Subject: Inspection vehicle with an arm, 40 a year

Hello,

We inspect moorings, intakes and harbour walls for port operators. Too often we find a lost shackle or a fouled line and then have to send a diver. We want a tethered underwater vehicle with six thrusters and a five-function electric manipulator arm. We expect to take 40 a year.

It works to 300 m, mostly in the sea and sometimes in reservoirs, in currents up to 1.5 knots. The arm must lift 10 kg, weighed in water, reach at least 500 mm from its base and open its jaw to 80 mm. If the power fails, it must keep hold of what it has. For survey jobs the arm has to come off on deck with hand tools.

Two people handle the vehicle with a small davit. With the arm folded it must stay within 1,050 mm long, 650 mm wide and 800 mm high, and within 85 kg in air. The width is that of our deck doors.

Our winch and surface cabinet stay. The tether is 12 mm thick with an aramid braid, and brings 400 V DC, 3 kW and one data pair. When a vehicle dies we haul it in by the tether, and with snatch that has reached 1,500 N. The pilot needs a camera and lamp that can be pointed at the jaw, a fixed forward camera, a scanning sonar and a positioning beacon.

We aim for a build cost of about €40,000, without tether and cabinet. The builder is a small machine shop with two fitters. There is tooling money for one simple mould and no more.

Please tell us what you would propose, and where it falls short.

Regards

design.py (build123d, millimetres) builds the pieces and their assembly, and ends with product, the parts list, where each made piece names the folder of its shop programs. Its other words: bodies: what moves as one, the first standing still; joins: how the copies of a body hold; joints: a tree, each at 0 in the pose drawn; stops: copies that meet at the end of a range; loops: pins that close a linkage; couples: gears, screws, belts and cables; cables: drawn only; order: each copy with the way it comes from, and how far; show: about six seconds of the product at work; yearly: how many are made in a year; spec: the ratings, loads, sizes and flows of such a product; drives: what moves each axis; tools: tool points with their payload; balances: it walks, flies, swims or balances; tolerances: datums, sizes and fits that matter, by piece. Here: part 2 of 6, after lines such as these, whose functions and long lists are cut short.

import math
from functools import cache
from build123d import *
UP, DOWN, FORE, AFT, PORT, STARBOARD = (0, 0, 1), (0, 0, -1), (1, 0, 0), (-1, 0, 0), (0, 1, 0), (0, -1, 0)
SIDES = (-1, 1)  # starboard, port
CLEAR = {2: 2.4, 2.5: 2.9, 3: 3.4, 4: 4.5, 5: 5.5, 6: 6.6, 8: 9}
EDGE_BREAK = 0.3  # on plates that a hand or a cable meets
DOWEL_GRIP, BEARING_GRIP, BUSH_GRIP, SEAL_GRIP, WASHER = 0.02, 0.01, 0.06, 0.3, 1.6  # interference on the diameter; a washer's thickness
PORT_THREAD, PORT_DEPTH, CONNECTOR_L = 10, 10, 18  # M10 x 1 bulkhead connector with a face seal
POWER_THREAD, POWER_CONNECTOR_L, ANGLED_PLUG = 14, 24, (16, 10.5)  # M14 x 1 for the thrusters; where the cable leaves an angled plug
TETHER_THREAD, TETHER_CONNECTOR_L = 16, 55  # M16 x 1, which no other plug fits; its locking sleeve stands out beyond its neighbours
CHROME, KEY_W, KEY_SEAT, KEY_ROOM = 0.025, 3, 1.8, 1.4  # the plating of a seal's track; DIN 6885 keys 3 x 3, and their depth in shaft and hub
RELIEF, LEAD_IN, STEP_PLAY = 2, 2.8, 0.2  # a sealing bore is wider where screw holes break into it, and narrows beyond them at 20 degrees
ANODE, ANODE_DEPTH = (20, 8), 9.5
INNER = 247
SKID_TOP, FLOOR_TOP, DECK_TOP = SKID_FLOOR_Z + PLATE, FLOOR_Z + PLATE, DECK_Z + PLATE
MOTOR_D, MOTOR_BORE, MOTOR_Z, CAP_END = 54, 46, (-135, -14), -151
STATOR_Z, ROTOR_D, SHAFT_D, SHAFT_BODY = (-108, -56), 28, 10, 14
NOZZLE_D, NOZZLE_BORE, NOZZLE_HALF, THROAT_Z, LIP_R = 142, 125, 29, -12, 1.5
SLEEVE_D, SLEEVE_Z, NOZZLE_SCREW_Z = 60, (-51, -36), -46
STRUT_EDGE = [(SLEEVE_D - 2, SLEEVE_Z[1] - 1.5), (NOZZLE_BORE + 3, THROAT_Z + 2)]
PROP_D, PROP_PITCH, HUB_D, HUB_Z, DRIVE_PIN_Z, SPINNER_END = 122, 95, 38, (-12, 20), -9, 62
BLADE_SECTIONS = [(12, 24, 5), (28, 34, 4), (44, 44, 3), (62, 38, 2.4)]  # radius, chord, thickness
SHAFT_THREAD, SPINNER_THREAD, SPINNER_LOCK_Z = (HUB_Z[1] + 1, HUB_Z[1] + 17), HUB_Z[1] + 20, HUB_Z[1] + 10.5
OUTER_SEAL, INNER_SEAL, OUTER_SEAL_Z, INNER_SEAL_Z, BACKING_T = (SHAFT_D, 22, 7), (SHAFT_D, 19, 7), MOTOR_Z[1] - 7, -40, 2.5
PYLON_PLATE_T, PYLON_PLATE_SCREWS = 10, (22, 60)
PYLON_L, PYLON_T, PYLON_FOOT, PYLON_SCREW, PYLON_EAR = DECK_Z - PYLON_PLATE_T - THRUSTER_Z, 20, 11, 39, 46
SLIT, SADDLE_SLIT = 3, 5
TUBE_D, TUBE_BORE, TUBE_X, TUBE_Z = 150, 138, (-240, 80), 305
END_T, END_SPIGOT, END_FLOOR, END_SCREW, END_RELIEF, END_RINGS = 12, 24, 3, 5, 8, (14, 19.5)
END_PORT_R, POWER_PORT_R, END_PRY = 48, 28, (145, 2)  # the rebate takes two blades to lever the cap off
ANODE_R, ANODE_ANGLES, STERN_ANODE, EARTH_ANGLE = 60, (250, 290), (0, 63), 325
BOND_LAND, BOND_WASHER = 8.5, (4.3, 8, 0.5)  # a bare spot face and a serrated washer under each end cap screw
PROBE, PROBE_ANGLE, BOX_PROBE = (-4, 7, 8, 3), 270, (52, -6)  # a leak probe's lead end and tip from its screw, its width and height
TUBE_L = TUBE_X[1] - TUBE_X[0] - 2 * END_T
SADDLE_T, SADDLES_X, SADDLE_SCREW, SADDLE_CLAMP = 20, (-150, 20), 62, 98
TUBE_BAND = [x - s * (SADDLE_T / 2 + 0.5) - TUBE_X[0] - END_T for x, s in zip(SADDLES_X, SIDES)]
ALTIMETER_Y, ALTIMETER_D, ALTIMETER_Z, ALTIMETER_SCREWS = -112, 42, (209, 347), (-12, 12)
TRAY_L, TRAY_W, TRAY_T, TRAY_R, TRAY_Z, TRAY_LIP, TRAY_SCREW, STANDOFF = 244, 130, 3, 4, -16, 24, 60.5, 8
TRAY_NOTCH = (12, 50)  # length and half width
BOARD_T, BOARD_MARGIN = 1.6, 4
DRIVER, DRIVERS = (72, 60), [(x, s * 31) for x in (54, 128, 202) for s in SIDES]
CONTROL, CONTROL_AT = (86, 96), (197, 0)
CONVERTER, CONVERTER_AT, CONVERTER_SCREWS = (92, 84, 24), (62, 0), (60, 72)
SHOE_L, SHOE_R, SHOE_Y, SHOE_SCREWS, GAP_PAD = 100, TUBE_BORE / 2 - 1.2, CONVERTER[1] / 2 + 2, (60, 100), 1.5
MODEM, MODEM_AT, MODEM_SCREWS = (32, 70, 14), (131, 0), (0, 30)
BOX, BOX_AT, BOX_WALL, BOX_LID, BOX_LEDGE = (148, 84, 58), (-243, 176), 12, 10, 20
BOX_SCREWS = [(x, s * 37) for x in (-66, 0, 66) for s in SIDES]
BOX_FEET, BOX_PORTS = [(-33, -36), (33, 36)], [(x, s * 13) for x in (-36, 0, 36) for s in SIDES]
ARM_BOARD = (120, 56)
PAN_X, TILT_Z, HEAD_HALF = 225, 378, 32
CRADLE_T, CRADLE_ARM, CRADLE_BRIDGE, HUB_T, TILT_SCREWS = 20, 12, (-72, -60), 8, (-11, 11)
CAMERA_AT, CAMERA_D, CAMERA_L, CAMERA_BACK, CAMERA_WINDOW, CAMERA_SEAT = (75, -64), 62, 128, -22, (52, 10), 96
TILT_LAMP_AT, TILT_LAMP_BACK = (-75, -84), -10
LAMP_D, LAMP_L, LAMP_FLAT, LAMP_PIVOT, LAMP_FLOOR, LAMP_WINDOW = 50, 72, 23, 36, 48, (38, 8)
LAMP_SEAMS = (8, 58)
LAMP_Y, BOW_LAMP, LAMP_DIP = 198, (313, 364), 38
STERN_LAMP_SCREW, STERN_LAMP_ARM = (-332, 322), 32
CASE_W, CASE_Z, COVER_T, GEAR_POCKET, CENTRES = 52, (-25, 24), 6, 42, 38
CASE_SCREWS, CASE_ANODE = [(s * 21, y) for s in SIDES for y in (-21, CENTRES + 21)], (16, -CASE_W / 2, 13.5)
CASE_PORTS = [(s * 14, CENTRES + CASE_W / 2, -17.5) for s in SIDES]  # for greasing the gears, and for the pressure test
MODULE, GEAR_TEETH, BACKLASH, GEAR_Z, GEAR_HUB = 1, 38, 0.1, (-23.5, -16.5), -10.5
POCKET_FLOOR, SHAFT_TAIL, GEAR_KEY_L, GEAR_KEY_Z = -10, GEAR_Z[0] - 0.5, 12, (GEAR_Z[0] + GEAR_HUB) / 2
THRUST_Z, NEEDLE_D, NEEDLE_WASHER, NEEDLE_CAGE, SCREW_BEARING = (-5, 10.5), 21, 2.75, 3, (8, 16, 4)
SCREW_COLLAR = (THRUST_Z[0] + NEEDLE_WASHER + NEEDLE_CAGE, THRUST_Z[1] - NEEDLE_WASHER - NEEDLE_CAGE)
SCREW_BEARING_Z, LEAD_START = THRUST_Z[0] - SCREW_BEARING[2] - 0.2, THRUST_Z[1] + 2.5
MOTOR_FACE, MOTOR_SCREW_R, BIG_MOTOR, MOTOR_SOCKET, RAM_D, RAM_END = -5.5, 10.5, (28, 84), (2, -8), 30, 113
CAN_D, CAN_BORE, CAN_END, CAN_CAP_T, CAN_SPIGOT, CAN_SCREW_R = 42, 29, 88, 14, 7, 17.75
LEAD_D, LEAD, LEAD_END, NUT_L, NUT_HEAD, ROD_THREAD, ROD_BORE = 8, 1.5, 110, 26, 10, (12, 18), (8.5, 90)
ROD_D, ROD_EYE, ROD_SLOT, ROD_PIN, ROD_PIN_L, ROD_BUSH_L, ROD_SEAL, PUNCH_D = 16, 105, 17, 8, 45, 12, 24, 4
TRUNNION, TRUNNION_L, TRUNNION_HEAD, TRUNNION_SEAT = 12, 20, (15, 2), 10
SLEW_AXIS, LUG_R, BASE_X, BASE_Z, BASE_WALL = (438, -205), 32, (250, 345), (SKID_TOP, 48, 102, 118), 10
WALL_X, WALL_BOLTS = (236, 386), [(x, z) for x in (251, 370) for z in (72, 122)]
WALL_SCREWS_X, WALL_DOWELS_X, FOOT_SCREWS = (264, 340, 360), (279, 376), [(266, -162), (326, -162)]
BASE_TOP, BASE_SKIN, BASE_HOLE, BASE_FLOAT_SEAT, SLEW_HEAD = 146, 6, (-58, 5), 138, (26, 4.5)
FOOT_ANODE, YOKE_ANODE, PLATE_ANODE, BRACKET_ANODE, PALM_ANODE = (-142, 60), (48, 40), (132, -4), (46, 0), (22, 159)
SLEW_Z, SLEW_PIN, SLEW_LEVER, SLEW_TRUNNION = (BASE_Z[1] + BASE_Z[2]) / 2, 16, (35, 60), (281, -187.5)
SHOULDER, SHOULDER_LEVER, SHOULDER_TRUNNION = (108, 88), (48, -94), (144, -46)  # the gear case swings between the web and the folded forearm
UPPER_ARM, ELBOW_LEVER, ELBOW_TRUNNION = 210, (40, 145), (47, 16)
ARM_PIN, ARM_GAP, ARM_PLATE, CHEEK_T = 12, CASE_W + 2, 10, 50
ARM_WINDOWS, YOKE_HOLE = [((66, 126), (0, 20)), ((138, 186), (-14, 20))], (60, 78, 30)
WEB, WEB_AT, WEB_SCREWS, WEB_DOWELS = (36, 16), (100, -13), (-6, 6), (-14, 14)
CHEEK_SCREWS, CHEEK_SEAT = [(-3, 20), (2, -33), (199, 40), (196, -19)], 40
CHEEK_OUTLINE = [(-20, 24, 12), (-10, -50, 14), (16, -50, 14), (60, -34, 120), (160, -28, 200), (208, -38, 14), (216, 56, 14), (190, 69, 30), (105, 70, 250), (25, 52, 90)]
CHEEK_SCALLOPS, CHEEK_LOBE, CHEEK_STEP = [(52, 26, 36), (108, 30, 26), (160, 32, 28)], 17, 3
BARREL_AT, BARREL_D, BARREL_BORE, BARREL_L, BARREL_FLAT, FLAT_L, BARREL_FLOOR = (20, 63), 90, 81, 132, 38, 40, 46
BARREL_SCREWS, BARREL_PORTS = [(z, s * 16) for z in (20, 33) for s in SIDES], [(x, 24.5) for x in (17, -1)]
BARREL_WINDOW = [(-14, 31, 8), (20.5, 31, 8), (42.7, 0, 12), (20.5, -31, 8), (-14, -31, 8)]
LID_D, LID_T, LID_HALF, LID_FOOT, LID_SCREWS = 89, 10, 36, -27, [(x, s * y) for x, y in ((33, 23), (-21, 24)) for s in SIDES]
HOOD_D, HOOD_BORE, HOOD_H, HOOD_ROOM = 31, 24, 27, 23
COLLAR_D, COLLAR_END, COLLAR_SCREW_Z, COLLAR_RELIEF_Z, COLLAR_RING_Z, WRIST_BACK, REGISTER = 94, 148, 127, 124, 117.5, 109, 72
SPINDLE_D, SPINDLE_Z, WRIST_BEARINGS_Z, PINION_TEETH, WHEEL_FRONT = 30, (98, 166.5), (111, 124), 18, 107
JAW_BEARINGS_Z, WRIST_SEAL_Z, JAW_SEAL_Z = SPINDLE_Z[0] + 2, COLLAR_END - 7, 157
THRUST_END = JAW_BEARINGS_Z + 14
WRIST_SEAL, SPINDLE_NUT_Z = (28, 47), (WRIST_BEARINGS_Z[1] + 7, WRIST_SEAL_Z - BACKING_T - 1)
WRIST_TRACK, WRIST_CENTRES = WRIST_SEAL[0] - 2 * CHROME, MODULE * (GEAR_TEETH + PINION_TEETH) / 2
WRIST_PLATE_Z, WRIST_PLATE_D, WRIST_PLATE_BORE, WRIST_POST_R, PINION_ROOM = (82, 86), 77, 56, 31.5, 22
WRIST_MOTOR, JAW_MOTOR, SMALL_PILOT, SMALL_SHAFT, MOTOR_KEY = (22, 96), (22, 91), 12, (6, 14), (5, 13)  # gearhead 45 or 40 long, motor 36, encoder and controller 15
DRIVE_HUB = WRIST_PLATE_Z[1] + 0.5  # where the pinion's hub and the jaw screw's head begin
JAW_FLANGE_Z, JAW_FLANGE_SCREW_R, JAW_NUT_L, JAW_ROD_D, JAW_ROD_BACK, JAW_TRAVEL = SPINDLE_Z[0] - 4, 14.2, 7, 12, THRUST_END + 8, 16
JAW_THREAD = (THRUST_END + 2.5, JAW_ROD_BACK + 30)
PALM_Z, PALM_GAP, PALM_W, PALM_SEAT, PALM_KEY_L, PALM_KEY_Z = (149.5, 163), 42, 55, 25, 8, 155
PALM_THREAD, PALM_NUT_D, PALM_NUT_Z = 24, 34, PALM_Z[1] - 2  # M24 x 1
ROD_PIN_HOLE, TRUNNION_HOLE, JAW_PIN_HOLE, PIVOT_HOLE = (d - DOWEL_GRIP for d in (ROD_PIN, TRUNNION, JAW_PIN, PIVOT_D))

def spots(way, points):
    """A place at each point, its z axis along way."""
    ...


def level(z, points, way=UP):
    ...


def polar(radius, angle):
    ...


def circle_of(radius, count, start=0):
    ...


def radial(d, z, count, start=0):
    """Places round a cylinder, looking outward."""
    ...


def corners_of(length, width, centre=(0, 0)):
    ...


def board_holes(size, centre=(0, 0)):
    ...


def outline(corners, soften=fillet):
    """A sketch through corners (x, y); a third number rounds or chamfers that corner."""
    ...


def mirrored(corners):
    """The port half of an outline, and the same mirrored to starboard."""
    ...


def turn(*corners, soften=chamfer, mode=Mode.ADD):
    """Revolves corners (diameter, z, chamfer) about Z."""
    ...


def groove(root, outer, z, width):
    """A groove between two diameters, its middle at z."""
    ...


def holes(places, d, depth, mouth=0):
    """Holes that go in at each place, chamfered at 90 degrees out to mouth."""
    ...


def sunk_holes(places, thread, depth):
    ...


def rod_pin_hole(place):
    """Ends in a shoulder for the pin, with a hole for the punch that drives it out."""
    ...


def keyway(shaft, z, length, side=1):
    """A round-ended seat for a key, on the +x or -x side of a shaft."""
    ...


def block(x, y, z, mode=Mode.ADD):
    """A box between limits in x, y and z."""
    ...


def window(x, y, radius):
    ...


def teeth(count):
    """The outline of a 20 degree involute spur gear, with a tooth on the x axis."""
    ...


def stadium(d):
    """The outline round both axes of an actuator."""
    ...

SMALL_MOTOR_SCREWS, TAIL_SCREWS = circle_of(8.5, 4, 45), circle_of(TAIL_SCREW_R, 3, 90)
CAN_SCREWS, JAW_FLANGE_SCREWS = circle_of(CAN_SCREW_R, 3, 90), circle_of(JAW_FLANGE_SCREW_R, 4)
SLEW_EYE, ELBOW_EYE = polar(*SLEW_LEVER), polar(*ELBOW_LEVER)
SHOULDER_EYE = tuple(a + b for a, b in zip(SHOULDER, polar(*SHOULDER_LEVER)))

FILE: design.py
@cache
def moulded_nozzle():
    """An even wall with a bell mouth in place of a solid foil section"""
    half, (back, front) = NOZZLE_HALF, SLEEVE_Z
    with BuildPart() as strut:
        turn(*STRUT_EDGE, (NOZZLE_D - 4, 1.2 - half), (SLEEVE_D - 2, back + 1))
        extrude(Plane.YZ * outline([(-1.1, back), (1.1, back), (2, 0), (-2, 0)]), NOZZLE_D, mode=Mode.INTERSECT)
    with BuildPart() as part:
        turn((NOZZLE_D - 8, -half, LIP_R), (NOZZLE_D + 1, -half, LIP_R), (NOZZLE_BORE + 8.4, -15, 20), (NOZZLE_BORE + 6, half, 0.9), (NOZZLE_BORE + 1.6, half, 0.9), (NOZZLE_BORE, THROAT_Z), (NOZZLE_BORE + 1, -19, 15), soften=fillet)
        turn((MOTOR_D + 0.4, back, 0.5), (SLEEVE_D - 0.25, back, 0.5), (SLEEVE_D + 0.2, front), (MOTOR_D + 0.1, front))
        with PolarLocations(0, 6):
            add(strut.part)
    return part.part


@cache
def make_nozzle():
    with BuildPart() as part:
        add(moulded_nozzle())
        holes(radial(SLEEVE_D + 2, NOZZLE_SCREW_Z, 3, 90), CLEAR[4], 6)
    return part.part


@cache
def make_left_propeller():
    """Three blades of constant pitch; the slot in the hub takes the drive pin."""
    with BuildPart() as blade:
        for radius, chord, thickness in BLADE_SECTIONS:
            with BuildSketch(Plane.YZ.offset(radius)):
                with Locations((0, 2)):
                    Ellipse(chord / 2, thickness / 2, rotation=-math.degrees(math.atan(PROP_PITCH / (2 * math.pi * radius))))
        loft()
        Cylinder(PROP_D / 2, 80, mode=Mode.INTERSECT)
    with BuildPart() as part:
        turn((0, HUB_Z[0]), (HUB_D, HUB_Z[0], 0.5), (HUB_D, HUB_Z[1], 0.5), (0, HUB_Z[1]))
        with PolarLocations(0, 3):
            add(blade.part)
        holes(level(HUB_Z[1], [(0, 0)]), SHAFT_D + 0.2, HUB_Z[1] - HUB_Z[0])
        block((-13, 13), (-1.6, 1.6), (HUB_Z[0], DRIVE_PIN_Z + 1.5), Mode.SUBTRACT)
    return part.part


@cache
def make_right_propeller():
    with BuildPart() as part:
        add(make_left_propeller())
        mirror(about=Plane.XZ, mode=Mode.REPLACE)
    return part.part


@cache
def make_spinner():
    """The propeller's nut, tightened by a bar through its cross hole and locked by a set screw."""
    base = HUB_Z[1]
    with BuildPart() as part:
        turn((8, base), (HUB_D, base), (HUB_D - 3, SPINNER_END, 8), (12, SPINNER_END), (12, SPINNER_END - 4), (0, SPINNER_END - 4), (0, SPINNER_THREAD), (8, SPINNER_THREAD), soften=fillet)
        holes(spots(FORE, [(HUB_D, 0, base + 28)]), 5, 2 * HUB_D)
        holes(spots(PORT, [(0, HUB_D / 2, SPINNER_LOCK_Z)]), 4, HUB_D / 2)
    return part.part


@cache
def make_pylon():
    """A slit collar on a stem"""
    foot = PYLON_L - PYLON_FOOT
    with BuildPart() as part:
        with BuildSketch() as sketch:
            Circle(MOTOR_D / 2 + 6)
            add(outline([(-9, -PYLON_EAR, 3), (9, -PYLON_EAR, 3), (9, foot, 10), (PYLON_SCREW + 9, foot, 2), (PYLON_SCREW + 9, PYLON_L), (-PYLON_SCREW - 9, PYLON_L), (-PYLON_SCREW - 9, foot, 2), (-9, foot, 10)]))
            fillet(sketch.vertices().filter_by(lambda v: abs(math.hypot(v.X, v.Y) - MOTOR_D / 2 - 6) < 0.01 and abs(v.Y) > 1), 5.5)
            Circle(MOTOR_D / 2 + 0.025, mode=Mode.SUBTRACT)
            with Locations((0, -38)):
                Rectangle(SLIT, 30, mode=Mode.SUBTRACT)
        extrude(amount=PYLON_T / 2, both=True)
        holes(spots(PORT, [(s * PYLON_SCREW, PYLON_L, 0) for s in SIDES]), CLEAR[6], PYLON_FOOT)
        holes(spots(FORE, [(9, -40, 0)]), 4, 18)
        holes(spots(FORE, [(9, -40, 0)]), CLEAR[4], 9)
    return part.part


@cache
def make_pylon_plate():
    """Gives a pylon threads in metal, and spreads the thrust's moment under the deck on four through screws"""
    (across, along), end = PYLON_PLATE_SCREWS, PYLON_SCREW + 9
    with BuildPart() as part:
        extrude(outline(mirrored([(-end, PYLON_T / 2, 4), (-across / 2 - 5, along / 2 + 8, 6), (across / 2 + 5, along / 2 + 8, 6), (end, PYLON_T / 2, 4)])), PYLON_PLATE_T)
        holes(level(PYLON_PLATE_T, corners_of(across, along) + [(s * PYLON_SCREW, 0) for s in SIDES]), 6, PYLON_PLATE_T)
    return part.part


# ---------------------------------------------------------------- Electronics housing

@cache
def make_electronics_tube():
    """Bored right through, for the heat shoes. Its middle is left unturned outside, and gives each saddle a shoulder. The spot faces stay bare, and bond it to both caps."""
    (aft, fore), mouth = TUBE_BAND, TUBE_BORE + RELIEF
    with BuildPart() as part:
        turn((mouth, 0, 0.3), (TUBE_D, 0, 0.5), (TUBE_D, aft), (TUBE_D + 2, aft), (TUBE_D + 2, fore), (TUBE_D, fore), (TUBE_D, TUBE_L, 0.5), (mouth, TUBE_L, 0.3),
             (mouth, TUBE_L - END_RELIEF), (TUBE_BORE, TUBE_L - END_RELIEF - LEAD_IN), (TUBE_BORE, END_RELIEF + LEAD_IN), (mouth, END_RELIEF))
        for z in (END_SCREW, TUBE_L - END_SCREW):
            holes(radial(TUBE_D, z, 4), CLEAR[4], 8)
            holes(radial(TUBE_D, z, 4), BOND_LAND, BOND_WASHER[2])
    return part.part


END_PORT_SPOTS, POWER_PORT_SPOTS = circle_of(END_PORT_R, 12, 15), circle_of(POWER_PORT_R, 6)
VENT_SPOT, BOW_ANODES = (0, END_PORT_R), [polar(ANODE_R, angle) for angle in ANODE_ANGLES]
END_SPIGOT_D, END_STEP = TUBE_BORE - 0.06, TUBE_BORE + RELIEF - STEP_PLAY


def tube_cap():
    """The spigot stands on z = 0, with two O-rings"""
    pry, gap = END_PRY
    turn((0, -END_T), (TUBE_D, -END_T, 2), (TUBE_D, -gap, 0.3), (pry, -gap), (pry, 0), (END_STEP, 0), (END_STEP, END_RELIEF - 0.3, 0.3), (END_SPIGOT_D, END_RELIEF - 0.3), (END_SPIGOT_D, END_SPIGOT, 0.8),
         (108, END_SPIGOT, 0.5), (108, END_FLOOR), (0, END_FLOOR))
    for z in END_RINGS:
        groove(TUBE_BORE - 4, TUBE_D, z, 3.4)
    holes(radial(END_STEP, END_SCREW, 4, 45), 4, 9)


@cache
def make_end_cap():
    """Carries the tray and every connector, so that all is wired on the bench and draws out aft as one"""
    with BuildPart() as part:
        tube_cap()
        holes(level(END_FLOOR, END_PORT_SPOTS), PORT_THREAD, END_T + END_FLOOR)
        holes(level(END_FLOOR, POWER_PORT_SPOTS), POWER_THREAD, END_T + END_FLOOR)
        holes(level(END_FLOOR, [(0, 0)]), TETHER_THREAD, END_T + END_FLOOR)
        holes(level(END_SPIGOT, [(s * TRAY_SCREW, 0) for s in SIDES] + [polar(TRAY_SCREW, EARTH_ANGLE)]), 4, 10)
        holes(level(END_SPIGOT, [polar(TRAY_SCREW, PROBE_ANGLE)]), 3, 7)
        holes(level(-END_T, [STERN_ANODE], DOWN), 5, ANODE_DEPTH)
    return part.part


@cache
def make_bow_cap():
    with BuildPart() as part:
        tube_cap()
        holes(level(END_FLOOR, [VENT_SPOT]), PORT_THREAD, END_T + END_FLOOR)
        holes(level(-END_T, BOW_ANODES, DOWN), 5, ANODE_DEPTH)
    return part.part


TRAY_STANDOFFS = [hole for at in DRIVERS for hole in board_holes(DRIVER, at)]
TRAY_HANGERS = board_holes(CONTROL, CONTROL_AT)
TRAY_UNIT_SCREWS = corners_of(*CONVERTER_SCREWS, CONVERTER_AT) + corners_of(*SHOE_SCREWS, CONVERTER_AT) + [(MODEM_AT[0], s * MODEM_SCREWS[1] / 2) for s in SIDES]


@cache
def make_tray():
    """Bent from sheet; x runs from the two ears that are screwed to the stern cap, and the leads pass between them"""
    with BuildPart() as part:
        extrude(Plane.XZ * outline([(0, TRAY_LIP), (0, 0, TRAY_R + TRAY_T), (TRAY_L, 0), (TRAY_L, TRAY_T), (TRAY_T, TRAY_T, TRAY_R), (TRAY_T, TRAY_LIP)]), TRAY_W / 2, both=True)
        extrude(outline(window((-TRAY_LIP, TRAY_NOTCH[0]), (-TRAY_NOTCH[1], TRAY_NOTCH[1]), TRAY_R)), TRAY_LIP, mode=Mode.SUBTRACT)
        holes(spots(AFT, [(0, s * TRAY_SCREW, -TRAY_Z) for s in SIDES]), CLEAR[4], TRAY_T)
        holes(level(TRAY_T, TRAY_STANDOFFS + TRAY_HANGERS), 3, TRAY_T)
        holes(level(TRAY_T, TRAY_UNIT_SCREWS), CLEAR[3], TRAY_T)
    return part.part


@cache
def make_heat_shoe():
    """Lies along z, round the tube's axis. Two lead the converter's 90 W from the tray through soft pads into the bored wall"""
    with BuildPart() as part:
        with BuildSketch():
            Circle(SHOE_R)
            with Locations((SHOE_Y, TRAY_Z)):
                Rectangle(SHOE_R, CONVERTER[2], align=(Align.MIN, Align.MAX), mode=Mode.INTERSECT)
        extrude(amount=SHOE_L / 2, both=True)
        holes(spots(PORT, [(SHOE_SCREWS[1] / 2, TRAY_Z, s * SHOE_SCREWS[0] / 2) for s in SIDES]), 3, 7)
    return part.part


def bare_board(size):
    with BuildPart() as part:
        with BuildSketch():
            RectangleRounded(*size, 2)
        extrude(amount=BOARD_T)
        holes(level(BOARD_T, board_holes(size)), 3.2, BOARD_T)
    return part.part


@cache
def make_driver_board():
    return bare_board(DRIVER)


@cache
def make_control_board():
    return bare_board(CONTROL)


@cache
def make_arm_board():
    return bare_board(ARM_BOARD)


@cache
def make_saddle():
    """A slit ring round the tube's axis, with an ear for the altimeter."""
    foot, ring_r = FLOOR_TOP - TUBE_Z, TUBE_D / 2 + 14
    with BuildPart() as part:
        with BuildSketch() as sketch:
            Circle(ring_r)
            add(outline([(-76, foot), (76, foot), (76, 0), (15, 0), (15, SADDLE_CLAMP + 9, 4), (-15, SADDLE_CLAMP + 9, 4), (-15, 22), (ALTIMETER_Y - 10, 22, 8), (ALTIMETER_Y - 10, -22, 8), (-76, -22)]))
            with Locations((0, foot - 20)):
                Rectangle(200, 40, mode=Mode.SUBTRACT)
            fillet(sketch.vertices().filter_by(lambda v: abs(math.hypot(v.X, v.Y) - ring_r) < 0.01 and v.Y > foot + 1 and abs(v.Y) > 1), 5.5)
            Circle(TUBE_D / 2 + 0.05, mode=Mode.SUBTRACT)
            with Locations((0, SADDLE_CLAMP - 8)):
                Rectangle(SADDLE_SLIT, 40, mode=Mode.SUBTRACT)
        extrude(amount=SADDLE_T / 2, both=True)
        holes(level(SADDLE_T / 2, [(ALTIMETER_Y, y) for y in ALTIMETER_SCREWS]), CLEAR[5], SADDLE_T)
        holes(spots(STARBOARD, [(s * SADDLE_SCREW, foot, 0) for s in SIDES]), 6, 18)
        holes(spots(FORE, [(15, SADDLE_CLAMP + 1, 0)]), CLEAR[6], 30)
    return part.part


BOX_ROOM = (BOX[0] - 2 * BOX_WALL, BOX[1] - 2 * BOX_WALL)


@cache
def make_arm_box():
    """The dry room for the arm's board, of steel as a counterweight to the arm"""
    with BuildPart() as part:
        with BuildSketch():
            RectangleRounded(*BOX[:2], 6)
        extrude(amount=BOX[2])
        with BuildSketch(Plane.XY.offset(BOX[2])):
            RectangleRounded(*BOX_ROOM, 5.5)
        extrude(amount=BOX_LEDGE - 4 - BOX[2], mode=Mode.SUBTRACT)
        with BuildSketch(Plane.XY.offset(BOX[2])):
            RectangleRounded(BOX_ROOM[0] + 7.6, BOX_ROOM[1] + 7.6, 9.3)
            RectangleRounded(BOX_ROOM[0] + 2.2, BOX_ROOM[1] + 2.2, 6.6, mode=Mode.SUBTRACT)
        extrude(amount=-1.55, mode=Mode.SUBTRACT)
        holes(level(BOX[2], BOX_SCREWS), 4, 10)
        holes(level(BOX_LEDGE - 4, board_holes(ARM_BOARD) + [BOX_PROBE]), 3, 6)
        holes(level(0, BOX_FEET, DOWN), 5, 12)
    return part.part


@cache
def make_arm_box_lid():
    with BuildPart() as part:
        with BuildSketch():
            RectangleRounded(*BOX[:2], 6)
        extrude(amount=BOX_LID)
        chamfer(part.faces().filter_by(Plane.XY).edges(), EDGE_BREAK)
        holes(level(BOX_LID, BOX_SCREWS), CLEAR[4], BOX_LID)
        holes(level(BOX_LID, BOX_PORTS), PORT_THREAD, BOX_LID)
    return part.part


# ---------------------------------------------------------------- Cameras and lamps

CRADLE_CLAMPS = [(*CAMERA_AT, CAMERA_D), (*TILT_LAMP_AT, LAMP_D)]


@cache
def make_cradle():
    """Hangs on the tilt axis, which is its x axis, and clamps the camera and a lamp."""
    arm, (low, high) = (-HEAD_HALF - CRADLE_ARM, -HEAD_HALF), CRADLE_BRIDGE
    with BuildPart() as part:
        with BuildSketch() as sketch:
            add(outline([(arm[0], 19, 3), (arm[0], -59, 5), (TILT_LAMP_AT[0], -59), (TILT_LAMP_AT[0], low), (CAMERA_AT[0], low), (CAMERA_AT[0], high), (arm[1], high, 10), (arm[1], 19, 3)]))
            for x, y, d in CRADLE_CLAMPS:
                with Locations((x, y)):
                    Circle(d / 2 + 6)
                    add(outline([(-9, 0), (-9, -d / 2 - 19, 3), (9, -d / 2 - 19, 3), (9, 0)]))
            fillet([v for v in sketch.vertices() for x, y, d in CRADLE_CLAMPS if abs(math.hypot(v.X - x, v.Y - y) - d / 2 - 6) < 0.01 and abs(v.Y - y) > 0.1], 4.5)
            for x, y, d in CRADLE_CLAMPS:
                with Locations((x, y)):
                    Circle(d / 2 + 0.025, mode=Mode.SUBTRACT)
                with Locations((x, y - d / 2 - 9)):
                    Rectangle(SLIT, 24, mode=Mode.SUBTRACT)
        extrude(amount=CRADLE_T / 2, both=True)
        holes(spots(AFT, [(arm[0], y, 0) for y in TILT_SCREWS]), CLEAR[5], CRADLE_ARM)
        holes(spots(STARBOARD, [(0, low, 0)]), 5, high - low)
        for (x, y, d), s in zip(CRADLE_CLAMPS, (1, -1)):
            clamp = spots((s, 0, 0), [(x + 9 * s, y - d / 2 - 13.5, 0)])
            holes(clamp, 4, 18)
            holes(clamp, CLEAR[4], 9)
    return part.part


@cache
def make_tilt_hub():
    with BuildPart() as part:
        turn((0, 0), (46, 0, 0.5), (46, HUB_T, 2), (0, HUB_T))
        holes(level(HUB_T, [(0, y) for y in TILT_SCREWS]), CLEAR[5], HUB_T)
        holes(level(HUB_T, [(0, y) for y in TILT_SCREWS]), 10, 5)
    return part.part


@cache
def make_camera_housing():
    glass, seat = CAMERA_WINDOW[0] + 0.1, CAMERA_L - 3 - CAMERA_WINDOW[1]
    end = CAMERA_L - 3
    with BuildPart() as part:
        turn((PORT_THREAD, 0), (CAMERA_D, 0, 3), (CAMERA_D, end - 15, 0.3), (58, end - 15), (58, end - 12), (60, end - 12), (60, end, 1), (glass, end, 0.5), (glass, seat), (49, seat), (49, CAMERA_SEAT), (36, CAMERA_SEAT), (36, PORT_DEPTH), (PORT_THREAD, PORT_DEPTH))
        groove(glass - 1, CAMERA_WINDOW[0] + 2.4, end - 4, 2)
        holes(level(CAMERA_SEAT, circle_of(21.5, 2)), 2.5, 7)
    return part.part


@cache
def make_camera_bezel():
    end = CAMERA_L - 3
    with BuildPart() as part:
        turn((60, end - 13, 0.8), (66, end - 13, 0.5), (66, CAMERA_L + 2, 2), (44, CAMERA_L + 2, 2), (44, end), (60.5, end), (60.5, end - 3), (60, end - 3))
    return part.part


@cache
def make_lamp_housing():
    """The window sits in an O-ring behind a circlip; the flat on -x takes the post."""
    glass, seat = LAMP_WINDOW[0] + 0.1, LAMP_L - 4 - LAMP_WINDOW[1]
    with BuildPart() as part:
        turn((PORT_THREAD, 0), (LAMP_D, 0, 1.5), (LAMP_D, LAMP_L, 1.5), (glass, LAMP_L, 0.5), (glass, seat), (33, seat), (33, LAMP_FLOOR), (6, LAMP_FLOOR), (6, PORT_DEPTH), (PORT_THREAD, PORT_DEPTH))
        groove(glass - 1, LAMP_WINDOW[0] + 2.4, seat + 3.5, 2)
        groove(glass - 1, 40, LAMP_L - 3.2, 1.6)
        for z in LAMP_SEAMS:
            groove(LAMP_D - 2, LAMP_D + 1, z, 1.5)
        block((-LAMP_D, -LAMP_FLAT), (-LAMP_D, LAMP_D), (0, LAMP_L), Mode.SUBTRACT)
        holes(spots(AFT, [(-LAMP_FLAT, 0, LAMP_PIVOT)]), 6, 13)
        holes(level(LAMP_FLOOR, circle_of(12.5, 2, 90)), 3, 8)
    return part.part


LAMP_POST_L = INNER - LAMP_Y - LAMP_FLAT


@cache
def make_lamp_post():
    with BuildPart() as part:
        turn((CLEAR[6], 0), (18, 0, 0.5), (18, LAMP_POST_L, 0.5), (CLEAR[6], LAMP_POST_L))
    return part.part


@cache
def make_stern_lamp_arm():
    with BuildPart() as part:
        with BuildSketch():
            SlotCenterToCenter(STERN_LAMP_ARM, 20)
        extrude(amount=LAMP_POST_L)
        holes(level(LAMP_POST_L, [(-STERN_LAMP_ARM / 2, 0)]), 6, LAMP_POST_L)
        holes(level(LAMP_POST_L, [(STERN_LAMP_ARM / 2, 0)]), CLEAR[6], LAMP_POST_L)
        holes(level(LAMP_POST_L, [(STERN_LAMP_ARM / 2, 0)]), 11, 16)
    return part.part


# ---------------------------------------------------------------- Linear actuator: three alike work slew, shoulder and elbow

RING_Z, THREAD_Z, CORE_Z = 21, (9.4, 18), 7  # in the gear case
RAM_THREAD, CAN_THREAD, TUBE_PITCH = 24, 36, 1.5


@cache
def make_gear_case():
    back, front = CASE_Z
    ram, motor = level(front, [(0, 0)]), level(front, [(0, CENTRES)])
    with BuildPart() as part:
        with BuildSketch(Plane.XY.offset(back)):
            with Locations((0, CENTRES / 2)):
                RectangleRounded(CASE_W, CASE_W + CENTRES, 6)
        extrude(amount=front - back)
        extrude(Pos(0, 0, back) * stadium(GEAR_POCKET), POCKET_FLOOR - back, mode=Mode.SUBTRACT)
        extrude(Pos(0, 0, back) * (stadium(GEAR_POCKET + 6.4) - stadium(GEAR_POCKET + 2.2)), 1.15, mode=Mode.SUBTRACT)
        for place, steps in ((ram, ((14, back), (SCREW_BEARING[1] - BEARING_GRIP, SCREW_BEARING_Z), (NEEDLE_D, THRUST_Z[0]), (RAM_THREAD - TUBE_PITCH, CORE_Z), (RAM_THREAD, THREAD_Z[0]))),
                             (motor, ((14, back), (29, MOTOR_FACE), (CAN_THREAD - TUBE_PITCH, CORE_Z), (CAN_THREAD, THREAD_Z[0])))):
            for d, floor in steps:
                holes(place, d, front - floor)
            holes(place, d + 2, front - THREAD_Z[1], d + 3)
        holes(level(MOTOR_FACE, [(x, CENTRES + y) for x, y in circle_of(MOTOR_SCREW_R, 3, 90)]), CLEAR[3], 6)
        holes(level(back, CASE_SCREWS, DOWN), 3, 8)
        holes(spots(STARBOARD, [CASE_ANODE]), 5, ANODE_DEPTH)
        holes(spots(PORT, CASE_PORTS), 5, 14)
        for s in SIDES:
            holes(spots((s, 0, 0), [(s * CASE_W / 2, 0, 0)]), TRUNNION + 2, 10, TRUNNION + 3)
    return part.part


@cache
def make_gear_cover():
    with BuildPart() as part:
        with BuildSketch():
            with Locations((0, CENTRES / 2)):
                RectangleRounded(CASE_W, CASE_W + CENTRES, 6)
        extrude(amount=-COVER_T)
        sunk_holes(level(-COVER_T, CASE_SCREWS, DOWN), 3, COVER_T)
    return part.part


@cache
def make_motor_can():
    """Open at both ends: it is screwed home before the motor is plugged in."""
    front = CASE_Z[1]
    with BuildPart() as part:
        turn((CAN_BORE, 9.5, 0.5), (CAN_THREAD, 9.5, 1), (CAN_THREAD, 15.5), (34, 15.5), (34, THREAD_Z[1] + 0.3), (37.96, THREAD_Z[1] + 0.3, 0.4), (37.96, front), (CAN_D, front, 0.3), (CAN_D, CAN_END, 0.5), (CAN_BORE, CAN_END, 0.8))
        groove(35.5, CAN_D, RING_Z + 0.3, 2)
        holes(level(CAN_END, CAN_SCREWS), 2.5, 7.5)
    return part.part


@cache
def make_can_cap():
    """Goes on without turning, and holds the slack of the motor's lead in its hollow. Its flange stands on z = 0."""
    floor = CAN_CAP_T - 8
    with BuildPart() as part:
        turn((22.5, -CAN_SPIGOT, 0.3), (CAN_BORE - 0.04, -CAN_SPIGOT, 0.6), (CAN_BORE - 0.04, 0), (CAN_D, 0, 0.5), (CAN_D, CAN_CAP_T, 0.8), (PORT_THREAD, CAN_CAP_T), (PORT_THREAD, floor), (22.5, floor))
        groove(CAN_BORE - 2.5, CAN_D, -CAN_SPIGOT / 2, 2)
        holes(level(CAN_CAP_T, CAN_SCREWS), CLEAR[2.5], CAN_CAP_T)
    return part.part


@cache
def make_ram_tube():
    """A hook spanner, in the holes at its far end, sets its nose to a light preload of the screw's thrust bearings, and threadlocker keeps it there."""
    nose, front = THRUST_Z[1], CASE_Z[1] + 0.3
    with BuildPart() as part:
        turn((18, nose, 0.3), (RAM_THREAD, nose, 1), (RAM_THREAD, 16), (22, 16), (22, THREAD_Z[1] + 0.3), (25.96, THREAD_Z[1] + 0.3, 0.4), (25.96, front), (RAM_D, front, 0.3), (RAM_D, RAM_END, 1.5),
             (ROD_SEAL, RAM_END, 0.4), (ROD_SEAL, RAM_END - 5), (ROD_D + 0.06, RAM_END - 5), (ROD_D + 0.06, RAM_END - 11.5), (18, RAM_END - 11.5))
        groove(23.5, RAM_D, RING_Z + 0.3, 2)
        holes(radial(RAM_D, RAM_END - 8, 2), 3, 2.5)
    return part.part


@cache
def make_lead_screw():
    """Locks itself. Its own collar takes push and pull."""
    (rear, front), collar = SCREW_COLLAR, NEEDLE_D - 1
    with BuildPart() as part:
        turn((0, SHAFT_TAIL), (LEAD_D, SHAFT_TAIL, 0.5), (LEAD_D, rear), (collar, rear, 0.3), (collar, front, 0.3), (LEAD_D, front), (LEAD_D, LEAD_END, 0.9), (0, LEAD_END))
        groove(6.2, LEAD_D + 1, (THRUST_Z[1] + LEAD_START) / 2, LEAD_START - THRUST_Z[1])
        keyway(LEAD_D, GEAR_KEY_Z, GEAR_KEY_L)
    return part.part


@cache
def make_lead_nut():
    """Threaded over its whole length and packed with EP grease: 10 N/mm2 on the flanks at the shoulder's rated load. Its sleeve screws into the rod."""
    sleeve = ROD_THREAD[0]
    with BuildPart() as part:
        turn((LEAD_D, 0), (17.9, 0, 0.4), (17.9, NUT_HEAD, 0.4), (sleeve, NUT_HEAD), (sleeve, NUT_L, 0.6), (LEAD_D, NUT_L))
        groove(sleeve - 1.4, sleeve + 1, NUT_HEAD + 0.75, 1.5)
    return part.part


@cache
def make_actuator_rod():
    """Its tapped end stands on z = 0, on the nut's head."""
    with BuildPart() as part:
        turn((ROD_THREAD[0], 0), (ROD_D, 0, 0.3), (ROD_D, ROD_EYE + 9, 2), (0, ROD_EYE + 9), (0, ROD_BORE[1]), ROD_BORE, (ROD_BORE[0], ROD_THREAD[1]), ROD_THREAD)
        holes(spots(FORE, [(ROD_D, 0, ROD_EYE)]), ROD_PIN + 2, 2 * ROD_D)
    return part.part


@cache
def make_actuator_gear():
    """Keyed and bonded, on the screw as on the motor."""
    with BuildPart() as part:
        extrude(Pos(0, 0, GEAR_Z[0]) * teeth(GEAR_TEETH), GEAR_Z[1] - GEAR_Z[0])
        turn((0, GEAR_Z[1]), (15, GEAR_Z[1]), (15, GEAR_HUB, 0.3), (0, GEAR_HUB))
        holes(level(GEAR_HUB, [(0, 0)]), LEAD_D + 0.02, GEAR_HUB - GEAR_Z[0], LEAD_D + 0.6)
        block((0, LEAD_D / 2 + KEY_ROOM), (-KEY_W / 2, KEY_W / 2), (GEAR_Z[0], GEAR_HUB), Mode.SUBTRACT)
    return part.part


@cache
def make_trunnion_pin():
    """Pressed in up to its head, and drawn by the thread in it."""
    head, top = TRUNNION_HEAD[0], TRUNNION_L + TRUNNION_HEAD[1]
    with BuildPart() as part:
        turn((0, 0), (TRUNNION, 0, 1), (TRUNNION, TRUNNION_L), (head, TRUNNION_L), (head, top, 0.3), (0, top))
        holes(level(top, [(0, 0)]), 4, 8)
    return part.part


# ---------------------------------------------------------------- Arm

def base_outline():
    (x, y), (back, step) = SLEW_AXIS, BASE_X
    return Pos(-x, -y) * outline([(back, y - LUG_R), (x + LUG_R, y - LUG_R, LUG_R - 0.5), (x + LUG_R, y + LUG_R, LUG_R - 0.5), (step, y + LUG_R, 9), (step, y + FOOT_ANODE[1], 6), (back, y + FOOT_ANODE[1], 6)])

def base_plate(height, outside):
    """A jaw of the forked base, round the slew axis; two dowels locate it on the wall. outside: the way that its outer face looks."""
    x, y = SLEW_AXIS
    extrude(base_outline(), height)
    chamfer(faces().filter_by(Plane.XY).edges(), EDGE_BREAK)
    trunnion = level(height * (outside == UP), [(SLEW_TRUNNION[0] - x, SLEW_TRUNNION[1] - y)], outside)
    holes(trunnion, TRUNNION_HOLE, height)
    holes(trunnion, TRUNNION_HEAD[0] + 1, height - TRUNNION_SEAT)
    holes(level(height, [(0, 0)]), SLEW_PIN + 0.02, height, SLEW_PIN + 1)
    holes(level(height, [BASE_HOLE]), 6, height)
    holes(spots(STARBOARD, [(sx - x, -LUG_R, height / 2) for sx in WALL_SCREWS_X]), 6, 12)
    holes(spots(STARBOARD, [(sx - x, -LUG_R, height / 2) for sx in WALL_DOWELS_X]), 5.02, 12, 5.8)


@cache
def make_base_top():
    height = BASE_Z[3] - BASE_Z[2]
    with BuildPart() as part:
        base_plate(height, UP)
        holes(spots(FORE, [(LUG_R, 0, height / 2)]), 6, LUG_R)
    return part.part


BASE_FLOAT_SCREWS = [(0, 0), BASE_HOLE]


@cache
def make_base_float():
    """A cover of foam on the base top, which lightens the arm in water and shuts the pins in."""
    height = BASE_TOP - BASE_Z[3]
    with BuildPart() as part:
        extrude(base_outline(), height)
        fillet(part.edges().group_by(Axis.Z)[-1], 2)
        screws = level(height, BASE_FLOAT_SCREWS)
        holes(screws, CLEAR[6], height)
        holes(screws, 20, BASE_TOP - BASE_FLOAT_SEAT)
        holes(screws, 40, 1.5)
        holes(level(0, [(0, 0)], DOWN), SLEW_HEAD[0] + 1, SLEW_HEAD[1])
    return part.part


@cache
def make_base_foot():
    height = BASE_Z[1] - BASE_Z[0]
    with BuildPart() as part:
        base_plate(height, DOWN)
        extrude(Pos(0, 0, BASE_SKIN) * outline(window((-142, -26), (-15, 25), 9)), height, mode=Mode.SUBTRACT)
        chamfer(part.edges(Select.LAST).group_by(Axis.Z)[-1], EDGE_BREAK)
        holes(level(height, [(x - SLEW_AXIS[0], y - SLEW_AXIS[1]) for x, y in FOOT_SCREWS]), 8, height)
        holes(spots(PORT, [(*FOOT_ANODE, height / 2)]), 5, ANODE_DEPTH)
    return part.part


WALL_SCREWS, WALL_DOWELS = ([(x, (BASE_Z[k] + BASE_Z[k + 1]) / 2) for k in (0, 2) for x in xs] for xs in (WALL_SCREWS_X, WALL_DOWELS_X))


@cache
def make_base_wall():
    """Drawn flat like the skid side that it is bolted to."""
    with BuildPart() as part:
        extrude(outline(window(WALL_X, (BASE_Z[0], BASE_TOP), 5)), BASE_WALL)
        holes(level(BASE_WALL, [(309, 88)]), 48, BASE_WALL)
        holes(level(BASE_WALL, WALL_BOLTS), 6, BASE_WALL)
        sunk_holes(level(BASE_WALL, WALL_SCREWS), 6, BASE_WALL)
        holes(level(BASE_WALL, WALL_DOWELS), 5 - DOWEL_GRIP, BASE_WALL, 5.8)
    return part.part


@cache
def make_yoke():
    """Turns about Z in the base; x points along the arm. The cover of the elbow's actuator swings clear round its nose"""
    half, (x, z) = CASE_W / 2, SHOULDER
    low, high, (ex, ez) = SLEW_Z - half, SLEW_Z + half, SHOULDER_EYE
    with BuildPart() as part:
        extrude(Plane.XZ * outline([(-half, low), (37, low, 6.5), (37, 28, 3), (62, 28, 3), (62, 54, 6.5), (ex - 12, 54, 6.5), (ex - 9, ez - 9, 8), (ex + 9, ez - 9, 8), (x + 5, z - 16, 20), (x + 14, z - 4, 10), (x + 14, z + 15, 14.5), (x - 15, z + 15, 10), (x - 25, high, 10), (-half, high)]), half, both=True)
        with BuildSketch(Plane.XY.offset(low)):
            with Locations((-half, 0)):
                Rectangle(2 * half, 2 * half)
            Circle(half, mode=Mode.SUBTRACT)
        extrude(amount=high - low, mode=Mode.SUBTRACT)
        ear_x, ear_y = SLEW_EYE
        extrude(Pos(0, 0, low) * outline([(-10, 0), (ear_x + 22, 0), (ear_x + 22, half), (ear_x + 10, half, 6.5), (ear_x + 10, ear_y + 10, 7.5), (ear_x - 6, ear_y + 10, 10), polar(half, 126)]), high - low)
        with BuildSketch(Plane.XZ):
            with Locations((-half, SLEW_Z)):
                SlotOverall(2 * (half + 40), ROD_SLOT)
        extrude(amount=2 * half, both=True, mode=Mode.SUBTRACT)
        with BuildSketch():
            with Locations((x + 20, 0)):
                SlotOverall(2 * 46, ROD_SLOT)
        extrude(amount=z + 20, mode=Mode.SUBTRACT)
        holes(level(high, [(0, 0)]), SLEW_PIN + 2, high - low, SLEW_PIN + 3)
        rod_pin_hole(Pos(*SLEW_EYE, high))
        holes(spots(PORT, [(x, half, z)]), ARM_PIN + 2, 2 * half, ARM_PIN + 3)
        rod_pin_hole(*spots(STARBOARD, [(ex, -half, ez)]))
        holes(spots(PORT, [(YOKE_ANODE[0], half, YOKE_ANODE[1])]), 5, ANODE_DEPTH)
        holes(spots(PORT, [(YOKE_HOLE[0], half, YOKE_HOLE[1])]), YOKE_HOLE[2], 2 * half)
    return part.part


@cache
def make_slew_pin():
    length, (head, top) = BASE_Z[3] - BASE_Z[0] - 2, SLEW_HEAD
    with BuildPart() as part:
        turn((0, -length), (SLEW_PIN - 0.03, -length, 1), (SLEW_PIN - 0.03, 0), (head, 0), (head, top, 0.5), (0, top))
        holes(level(top, [(0, 0)]), 6, 15)
    return part.part


@cache
def make_arm_pin():
    half = ARM_GAP / 2 + ARM_PLATE - 0.25
    with BuildPart() as part:
        turn((0, -half), (ARM_PIN - 0.03, -half, 0.8), (ARM_PIN - 0.03, half, 0.8), (0, half))
    return part.part


WEB_SPOTS, WEB_DOWEL_SPOTS = ([(WEB_AT[0] + x, WEB_AT[1]) for x in xs] for xs in (WEB_SCREWS, WEB_DOWELS))


@cache
def make_arm_plate():
    """Drawn flat, from the shoulder along x to the elbow."""
    x, y = SHOULDER_TRUNNION
    with BuildPart() as part:
        extrude(outline([(-16, 28, 9), (-8, -44, 9), (14, -44, 9), (56, -23, 40), (x - 26, -23, 10), (x - 13, y - 13, 12), (x + 13, y - 13, 12), (x + 24, -24, 10), (UPPER_ARM - 6, -30, 8),
                         (UPPER_ARM + 19, -10, 16), (UPPER_ARM + 19, 14, 14), (UPPER_ARM - 2, 26, 8), (UPPER_ARM - 2, 50, 8), (UPPER_ARM - 24, 50, 10), (140, 30, 60), (20, 34, 40)]), ARM_PLATE)
        for limits in ARM_WINDOWS:
            extrude(outline(window(*limits, 8)), ARM_PLATE, mode=Mode.SUBTRACT)
        holes(level(ARM_PLATE, [(0, 0), (UPPER_ARM, 0)]), ARM_PIN, ARM_PLATE, ARM_PIN + 1)
        holes(level(ARM_PLATE, [SHOULDER_TRUNNION, ELBOW_TRUNNION]), TRUNNION_HOLE, ARM_PLATE, TRUNNION + 0.6)
        holes(level(ARM_PLATE, WEB_DOWEL_SPOTS), 4 - DOWEL_GRIP, ARM_PLATE, 4.6)
        holes(level(ARM_PLATE, [PLATE_ANODE]), 5, ARM_PLATE)
        holes(level(ARM_PLATE, WEB_SPOTS), CLEAR[6], ARM_PLATE)
        holes(level(ARM_PLATE, CHEEK_SCREWS), 6, ARM_PLATE)
    return part.part


@cache
def make_arm_web():
    with BuildPart() as part:
        with BuildSketch():
            RectangleRounded(*WEB, 4)
        extrude(amount=ARM_GAP / 2, both=True)
        for s in SIDES:
            holes(level(s * ARM_GAP / 2, [(x, 0) for x in WEB_SCREWS], (0, 0, s)), 6, 15)
            holes(level(s * ARM_GAP / 2, [(x, 0) for x in WEB_DOWELS], (0, 0, s)), 4.02, 12, 4.6)
    return part.part


@cache
def make_right_cheek():
    """A block of foam on each side of the upper arm, which also shuts its pins in."""
    with BuildPart() as part:
        extrude(outline(CHEEK_OUTLINE), CHEEK_T, dir=UP)
        fillet(part.edges().group_by(Axis.Z)[-1], 8)
        with BuildSketch(Plane.XY.offset(CHEEK_T - CHEEK_STEP)) as step:
            add(outline(window((-30, 226), (-60, 22), 5)))
            for x, y, radius in CHEEK_SCALLOPS + [(*at, CHEEK_LOBE) for at in CHEEK_SCREWS]:
                with Locations((x, y)):
                    Circle(radius, mode=Mode.SUBTRACT)
            offset(amount=-2.5)
            offset(amount=2.5)
        extrude(step.sketch, CHEEK_STEP, dir=UP, mode=Mode.SUBTRACT)
        screws = level(CHEEK_T, CHEEK_SCREWS)
        holes(screws, CLEAR[6], CHEEK_T)
        holes(screws, 20, CHEEK_T - CHEEK_SEAT)
        holes(level(0, [ELBOW_TRUNNION], DOWN), TRUNNION_HEAD[0] + 2, TRUNNION_HEAD[1] + 0.5)
        extrude(outline(window([WEB_AT[0] + 13 * s for s in SIDES], [WEB_AT[1] + 6.5 * s for s in SIDES], 6)), 7, dir=UP, mode=Mode.SUBTRACT)
        extrude(outline(window((88, 158), (36, 56), 5)), 12, dir=UP, mode=Mode.SUBTRACT)
    return part.part


@cache
def make_left_cheek():
    with BuildPart() as part:
        add(make_right_cheek())
        mirror(about=Plane.XY, mode=Mode.REPLACE)
    return part.part


BRACKET_PAD = (9, BARREL_AT[1] - BARREL_FLAT)


@cache
def make_elbow_bracket():
    """Turns about Y at its origin; the forearm lies on its pad, along x."""
    half, (ex, ez), (low, high) = CASE_W / 2, ELBOW_EYE, BRACKET_PAD
    end = BARREL_AT[0] + FLAT_L
    with BuildPart() as part:
        extrude(Plane.XZ * outline([(end, low, 2), (end, high), (-16, high, 15), (ex - 8, ez + 15, 9), (ex - 15, ez - 1, 9), (-8, -16, 14), (15, -13, 12), (17, low, 6.5)]), half, both=True)
        with BuildSketch():
            with Locations((-60, 0)):
                SlotOverall(2 * 82, ROD_SLOT)
        extrude(amount=50, both=True, mode=Mode.SUBTRACT)
        holes(spots(PORT, [(0, half, 0)]), ARM_PIN + 2, 2 * half, ARM_PIN + 3)
        rod_pin_hole(*spots(STARBOARD, [(ex, -half, ez)]))
        holes(level(low, [BRACKET_ANODE], DOWN), 5, ANODE_DEPTH)
        holes(level(high, [(BARREL_AT[0] + z, y) for z, y in BARREL_SCREWS]), CLEAR[6], high - low)
    return part.part


# ---------------------------------------------------------------- Forearm, wrist and jaw

def round_window(margin):
    """The outline of the barrel's window, with a margin round it."""
    with BuildSketch() as sketch:
        add(outline(BARREL_WINDOW))
        if margin:
            offset(amount=margin)
    return sketch.sketch


@cache
def make_forearm_barrel():
    """The flat on -x lies on the elbow bracket, and ends 5.5 short of the dry bore. Both motors stand out through the window in its rear wall, where they are plugged in and the slack of their leads lies."""
    mouth = BARREL_BORE + RELIEF
    with BuildPart() as part:
        turn((0, 0), (BARREL_D, 0, 0.5), (BARREL_D, BARREL_L, 0.3), (mouth, BARREL_L, 0.3), (mouth, COLLAR_RELIEF_Z), (BARREL_BORE, COLLAR_RELIEF_Z - LEAD_IN), (BARREL_BORE, BARREL_FLOOR), (0, BARREL_FLOOR))
        block((-BARREL_D, -BARREL_FLAT), (-BARREL_D, BARREL_D), (0, FLAT_L + 0.5), Mode.SUBTRACT)
        extrude(round_window(0), BARREL_FLOOR, dir=UP, mode=Mode.SUBTRACT)
        extrude(round_window(3.2) - round_window(1.1), 1.15, dir=UP, mode=Mode.SUBTRACT)
        holes(spots(AFT, [(-BARREL_FLAT, y, z) for z, y in BARREL_SCREWS]), 6, 11)
        holes(level(0, LID_SCREWS, DOWN), 3, 7.5)
        holes(radial(BARREL_D, COLLAR_SCREW_Z, 4, 45), CLEAR[4], 7)
    return part.part


@cache
def make_forearm_lid():
    """Lies on z = 0 and carries both connectors. Its hood covers the backs of the motors; it passes between the arm's plates, and the flange between the cheeks."""
    with BuildPart() as part:
        with BuildSketch():
            Circle(LID_D / 2)
            add(outline(window((LID_FOOT, LID_D), (-LID_HALF, LID_HALF), 6)), mode=Mode.INTERSECT)
        extrude(amount=LID_T, dir=DOWN)
        for d, height, mode in ((HOOD_D, HOOD_H, Mode.ADD), (HOOD_BORE, HOOD_ROOM, Mode.SUBTRACT)):
            with BuildSketch():
                with Locations((WRIST_CENTRES / 2, 0)):
                    SlotCenterToCenter(WRIST_CENTRES, d)
            extrude(amount=height, dir=DOWN, mode=mode)
        chamfer(part.edges().group_by(Axis.Z)[0], 1.5)
        holes(level(0, BARREL_PORTS), PORT_THREAD, LID_T)
        sunk_holes(level(-LID_T, LID_SCREWS, DOWN), 3, LID_T)
    return part.part


WRIST_POSTS = circle_of(WRIST_POST_R, 3, 60)
COLLAR_SPIGOT, COLLAR_STEP = BARREL_BORE - 0.05, BARREL_BORE + RELIEF - STEP_PLAY


@cache
def make_wrist_housing():
    seat, (rear, front), backing = 42 - BEARING_GRIP, WRIST_BEARINGS_Z, WRIST_SEAL_Z - BACKING_T
    with BuildPart() as part:
        turn((seat, WRIST_BACK, 0.5), (REGISTER - 0.03, WRIST_BACK, 0.5), (REGISTER - 0.03, COLLAR_RING_Z - 4.5), (COLLAR_SPIGOT, COLLAR_RING_Z - 4.5, 0.8), (COLLAR_SPIGOT, COLLAR_RELIEF_Z + 0.3), (COLLAR_STEP, COLLAR_RELIEF_Z + 0.3, 0.3),
             (COLLAR_STEP, BARREL_L), (COLLAR_D, BARREL_L, 1), (COLLAR_D, COLLAR_END, 3), (WRIST_SEAL[1], COLLAR_END, 0.5), (WRIST_SEAL[1], backing), (seat, backing, 0.3), (seat, front), (38, front), (38, rear + 7), (seat, rear + 7))
        groove(BARREL_BORE - 3, COLLAR_D, COLLAR_RING_Z, 2.8)
        holes(radial(COLLAR_STEP, COLLAR_SCREW_Z, 4, 45), 4, 10)
        holes(level(WRIST_BACK, WRIST_POSTS, DOWN), 4, 11)
        holes(level(WRIST_BACK, [(WRIST_CENTRES, 0)], DOWN), 8, 8, 8.8)
    return part.part


@cache
def make_seal_backing_ring():
    """Carries the sea's pressure on the wrist seal into the housing."""
    return ring(WRIST_SEAL[0] + 0.6, WRIST_SEAL[1] - 0.1, BACKING_T)


@cache
def make_wrist_spindle():
    """Hollow: the jaw's screw and rod run inside it, and the wrist's wheel is cut on its tail. The seal's track is ground under size for its chrome. Two keys drive the palm."""
    (back, nose), rear, (nut, journal), palm, seat = SPINDLE_Z, WRIST_BEARINGS_Z[0], SPINDLE_NUT_Z, PALM_Z[0], PALM_SEAT - 0.02
    with BuildPart() as part:
        extrude(Pos(0, 0, back) * teeth(GEAR_TEETH), WHEEL_FRONT - back)
        turn((0, WHEEL_FRONT), (33, WHEEL_FRONT), (33, rear), (SPINDLE_D, rear), (SPINDLE_D, journal - 1), (WRIST_TRACK, journal), (WRIST_TRACK, palm, 0.3), (seat, palm), (seat, PALM_NUT_Z - 0.5),
             (PALM_THREAD - 1.4, PALM_NUT_Z - 0.5), (PALM_THREAD - 1.4, PALM_NUT_Z + 1), (PALM_THREAD, PALM_NUT_Z + 1), (PALM_THREAD, nose, 0.6), (0, nose))
        stop = JAW_ROD_BACK + 3 + JAW_TRAVEL
        turn((0, back), (23, back), (22, back + 0.5), (22, JAW_ROD_BACK), (17.5, JAW_ROD_BACK), (17.5, stop), (JAW_ROD_D + 0.06, stop), (JAW_ROD_D + 0.06, JAW_SEAL_Z), (18, JAW_SEAL_Z), (18, nose - 0.5), (19, nose), (0, nose),
             mode=Mode.SUBTRACT)
        groove(28.6, SPINDLE_D + 1, nut + 0.25, 1.5)
        holes(level(back, JAW_FLANGE_SCREWS, DOWN), 2.5, 7)
        for side in SIDES:
            keyway(PALM_SEAT, PALM_KEY_Z, PALM_KEY_L, side)
    return part.part


@cache
def make_spindle_nut():
    """M30 x 1. A pin spanner sets it to a light preload of the wrist's two bearings, and threadlocker keeps it there."""
    length = SPINDLE_NUT_Z[1] - SPINDLE_NUT_Z[0]
    with BuildPart() as part:
        turn((SPINDLE_D, 0), (33.6, 0), (33.6, 0.8), (40, 0.8, 0.3), (40, length, 0.3), (SPINDLE_D, length))
        holes(level(length, circle_of(17.5, 4)), 2.5, 3.5)
    return part.part


def key_slot():
    """Through the wall of a hub on a small motor's shaft, for its key."""
    with BuildSketch(Plane.YZ.offset(2.7)) as slot:
        with Locations((0, DRIVE_HUB)):
            SlotCenterToCenter(2 * (WRIST_PLATE_Z[0] + MOTOR_KEY[1] - DRIVE_HUB), 2, rotation=90)
    extrude(slot.sketch, 4, mode=Mode.SUBTRACT)


@cache
def make_wrist_pinion():
    """The slot in its hub takes the key of the motor's shaft."""
    back, hub = SPINDLE_Z[0], DRIVE_HUB
    with BuildPart() as part:
        extrude(Pos(0, 0, back - 0.5) * teeth(PINION_TEETH), WHEEL_FRONT - back + 1)
        turn((0, hub), (12, hub, 0.3), (12, WHEEL_FRONT), (5.97, WHEEL_FRONT), (5.97, WRIST_BACK + 6, 0.5), (0, WRIST_BACK + 6))
        holes(level(hub, [(0, 0)], DOWN), 6.02, 10)
        key_slot()
    return part.part


@cache
def make_wrist_plate():
    """Carries both motors, which stand still, so that no lead turns with the hand. Its rim is centred on the wrist housing, and is open round the pinion."""
    (back, floor), rim, axes = WRIST_PLATE_Z, WRIST_BACK + 3, (0, WRIST_CENTRES)
    with BuildPart() as part:
        turn((0, back), (WRIST_PLATE_D, back, 0.5), (WRIST_PLATE_D, rim, 0.3), (REGISTER, rim, 0.5), (REGISTER, WRIST_BACK), (WRIST_PLATE_BORE, WRIST_BACK), (WRIST_PLATE_BORE, floor), (0, floor))
        block((0, WRIST_PLATE_D), (-PINION_ROOM / 2, PINION_ROOM / 2), (floor, rim), Mode.SUBTRACT)
        holes(level(back, [(x, 0) for x in axes], DOWN), SMALL_PILOT, floor - back)
        holes(level(back, [(x + dx, y) for x in axes for dx, y in SMALL_MOTOR_SCREWS], DOWN), CLEAR[2], floor - back)
        holes(level(back, WRIST_POSTS, DOWN), CLEAR[4], WRIST_BACK - back)
    return part.part


@cache
def make_jaw_flange():
    """Screwed to the spindle's tail; its spigot clamps the outer rings of the jaw screw's bearings."""
    back = SPINDLE_Z[0] - 0.2
    with BuildPart() as part:
        turn((19.5, JAW_FLANGE_Z), (34.5, JAW_FLANGE_Z, 0.3), (34.5, back), (21.96, back), (21.96, JAW_BEARINGS_Z, 0.3), (19.5, JAW_BEARINGS_Z))
        holes(level(JAW_FLANGE_Z, JAW_FLANGE_SCREWS, DOWN), CLEAR[2.5], back - JAW_FLANGE_Z)
    return part.part


@cache
def make_jaw_screw():
    """Threaded like the lead screws; its head takes the motor's keyed shaft. The head bears the thrust in closing, the nut in opening."""
    with BuildPart() as part:
        turn((0, DRIVE_HUB), (12, DRIVE_HUB, 0.3), (12, JAW_BEARINGS_Z), (LEAD_D, JAW_BEARINGS_Z), (LEAD_D, JAW_THREAD[1], 0.9), (0, JAW_THREAD[1]))
        groove(6.2, 9, (THRUST_END + JAW_THREAD[0]) / 2, JAW_THREAD[0] - THRUST_END)
        holes(level(DRIVE_HUB, [(0, 0)], DOWN), 6.02, 10)
        key_slot()
    return part.part


@cache
def make_jaw_nut():
    """Runs down the screw's own thread, clamps the inner rings of its bearings, and is set in strong threadlocker."""
    with BuildPart() as part:
        turn((LEAD_D, 0), (12, 0, 0.3), (12, JAW_NUT_L, 0.3), (LEAD_D, JAW_NUT_L))
        holes(level(0, [(0, 0)], DOWN), 8.5, JAW_THREAD[0] - THRUST_END)
        for s in SIDES:
            block((-6, 6), (s * 5.5, s * 7), (0, JAW_NUT_L), Mode.SUBTRACT)
    return part.part


@cache
def make_jaw_stop_ring():
    """Clamped with the bearings' outer rings, so that the rod of an empty jaw stops on a face that does not turn."""
    length = JAW_ROD_BACK - THRUST_END
    with BuildPart() as part:
        turn((13, 0), (21.9, 0, 0.3), (21.9, length, 0.3), (13, length))
    return part.part
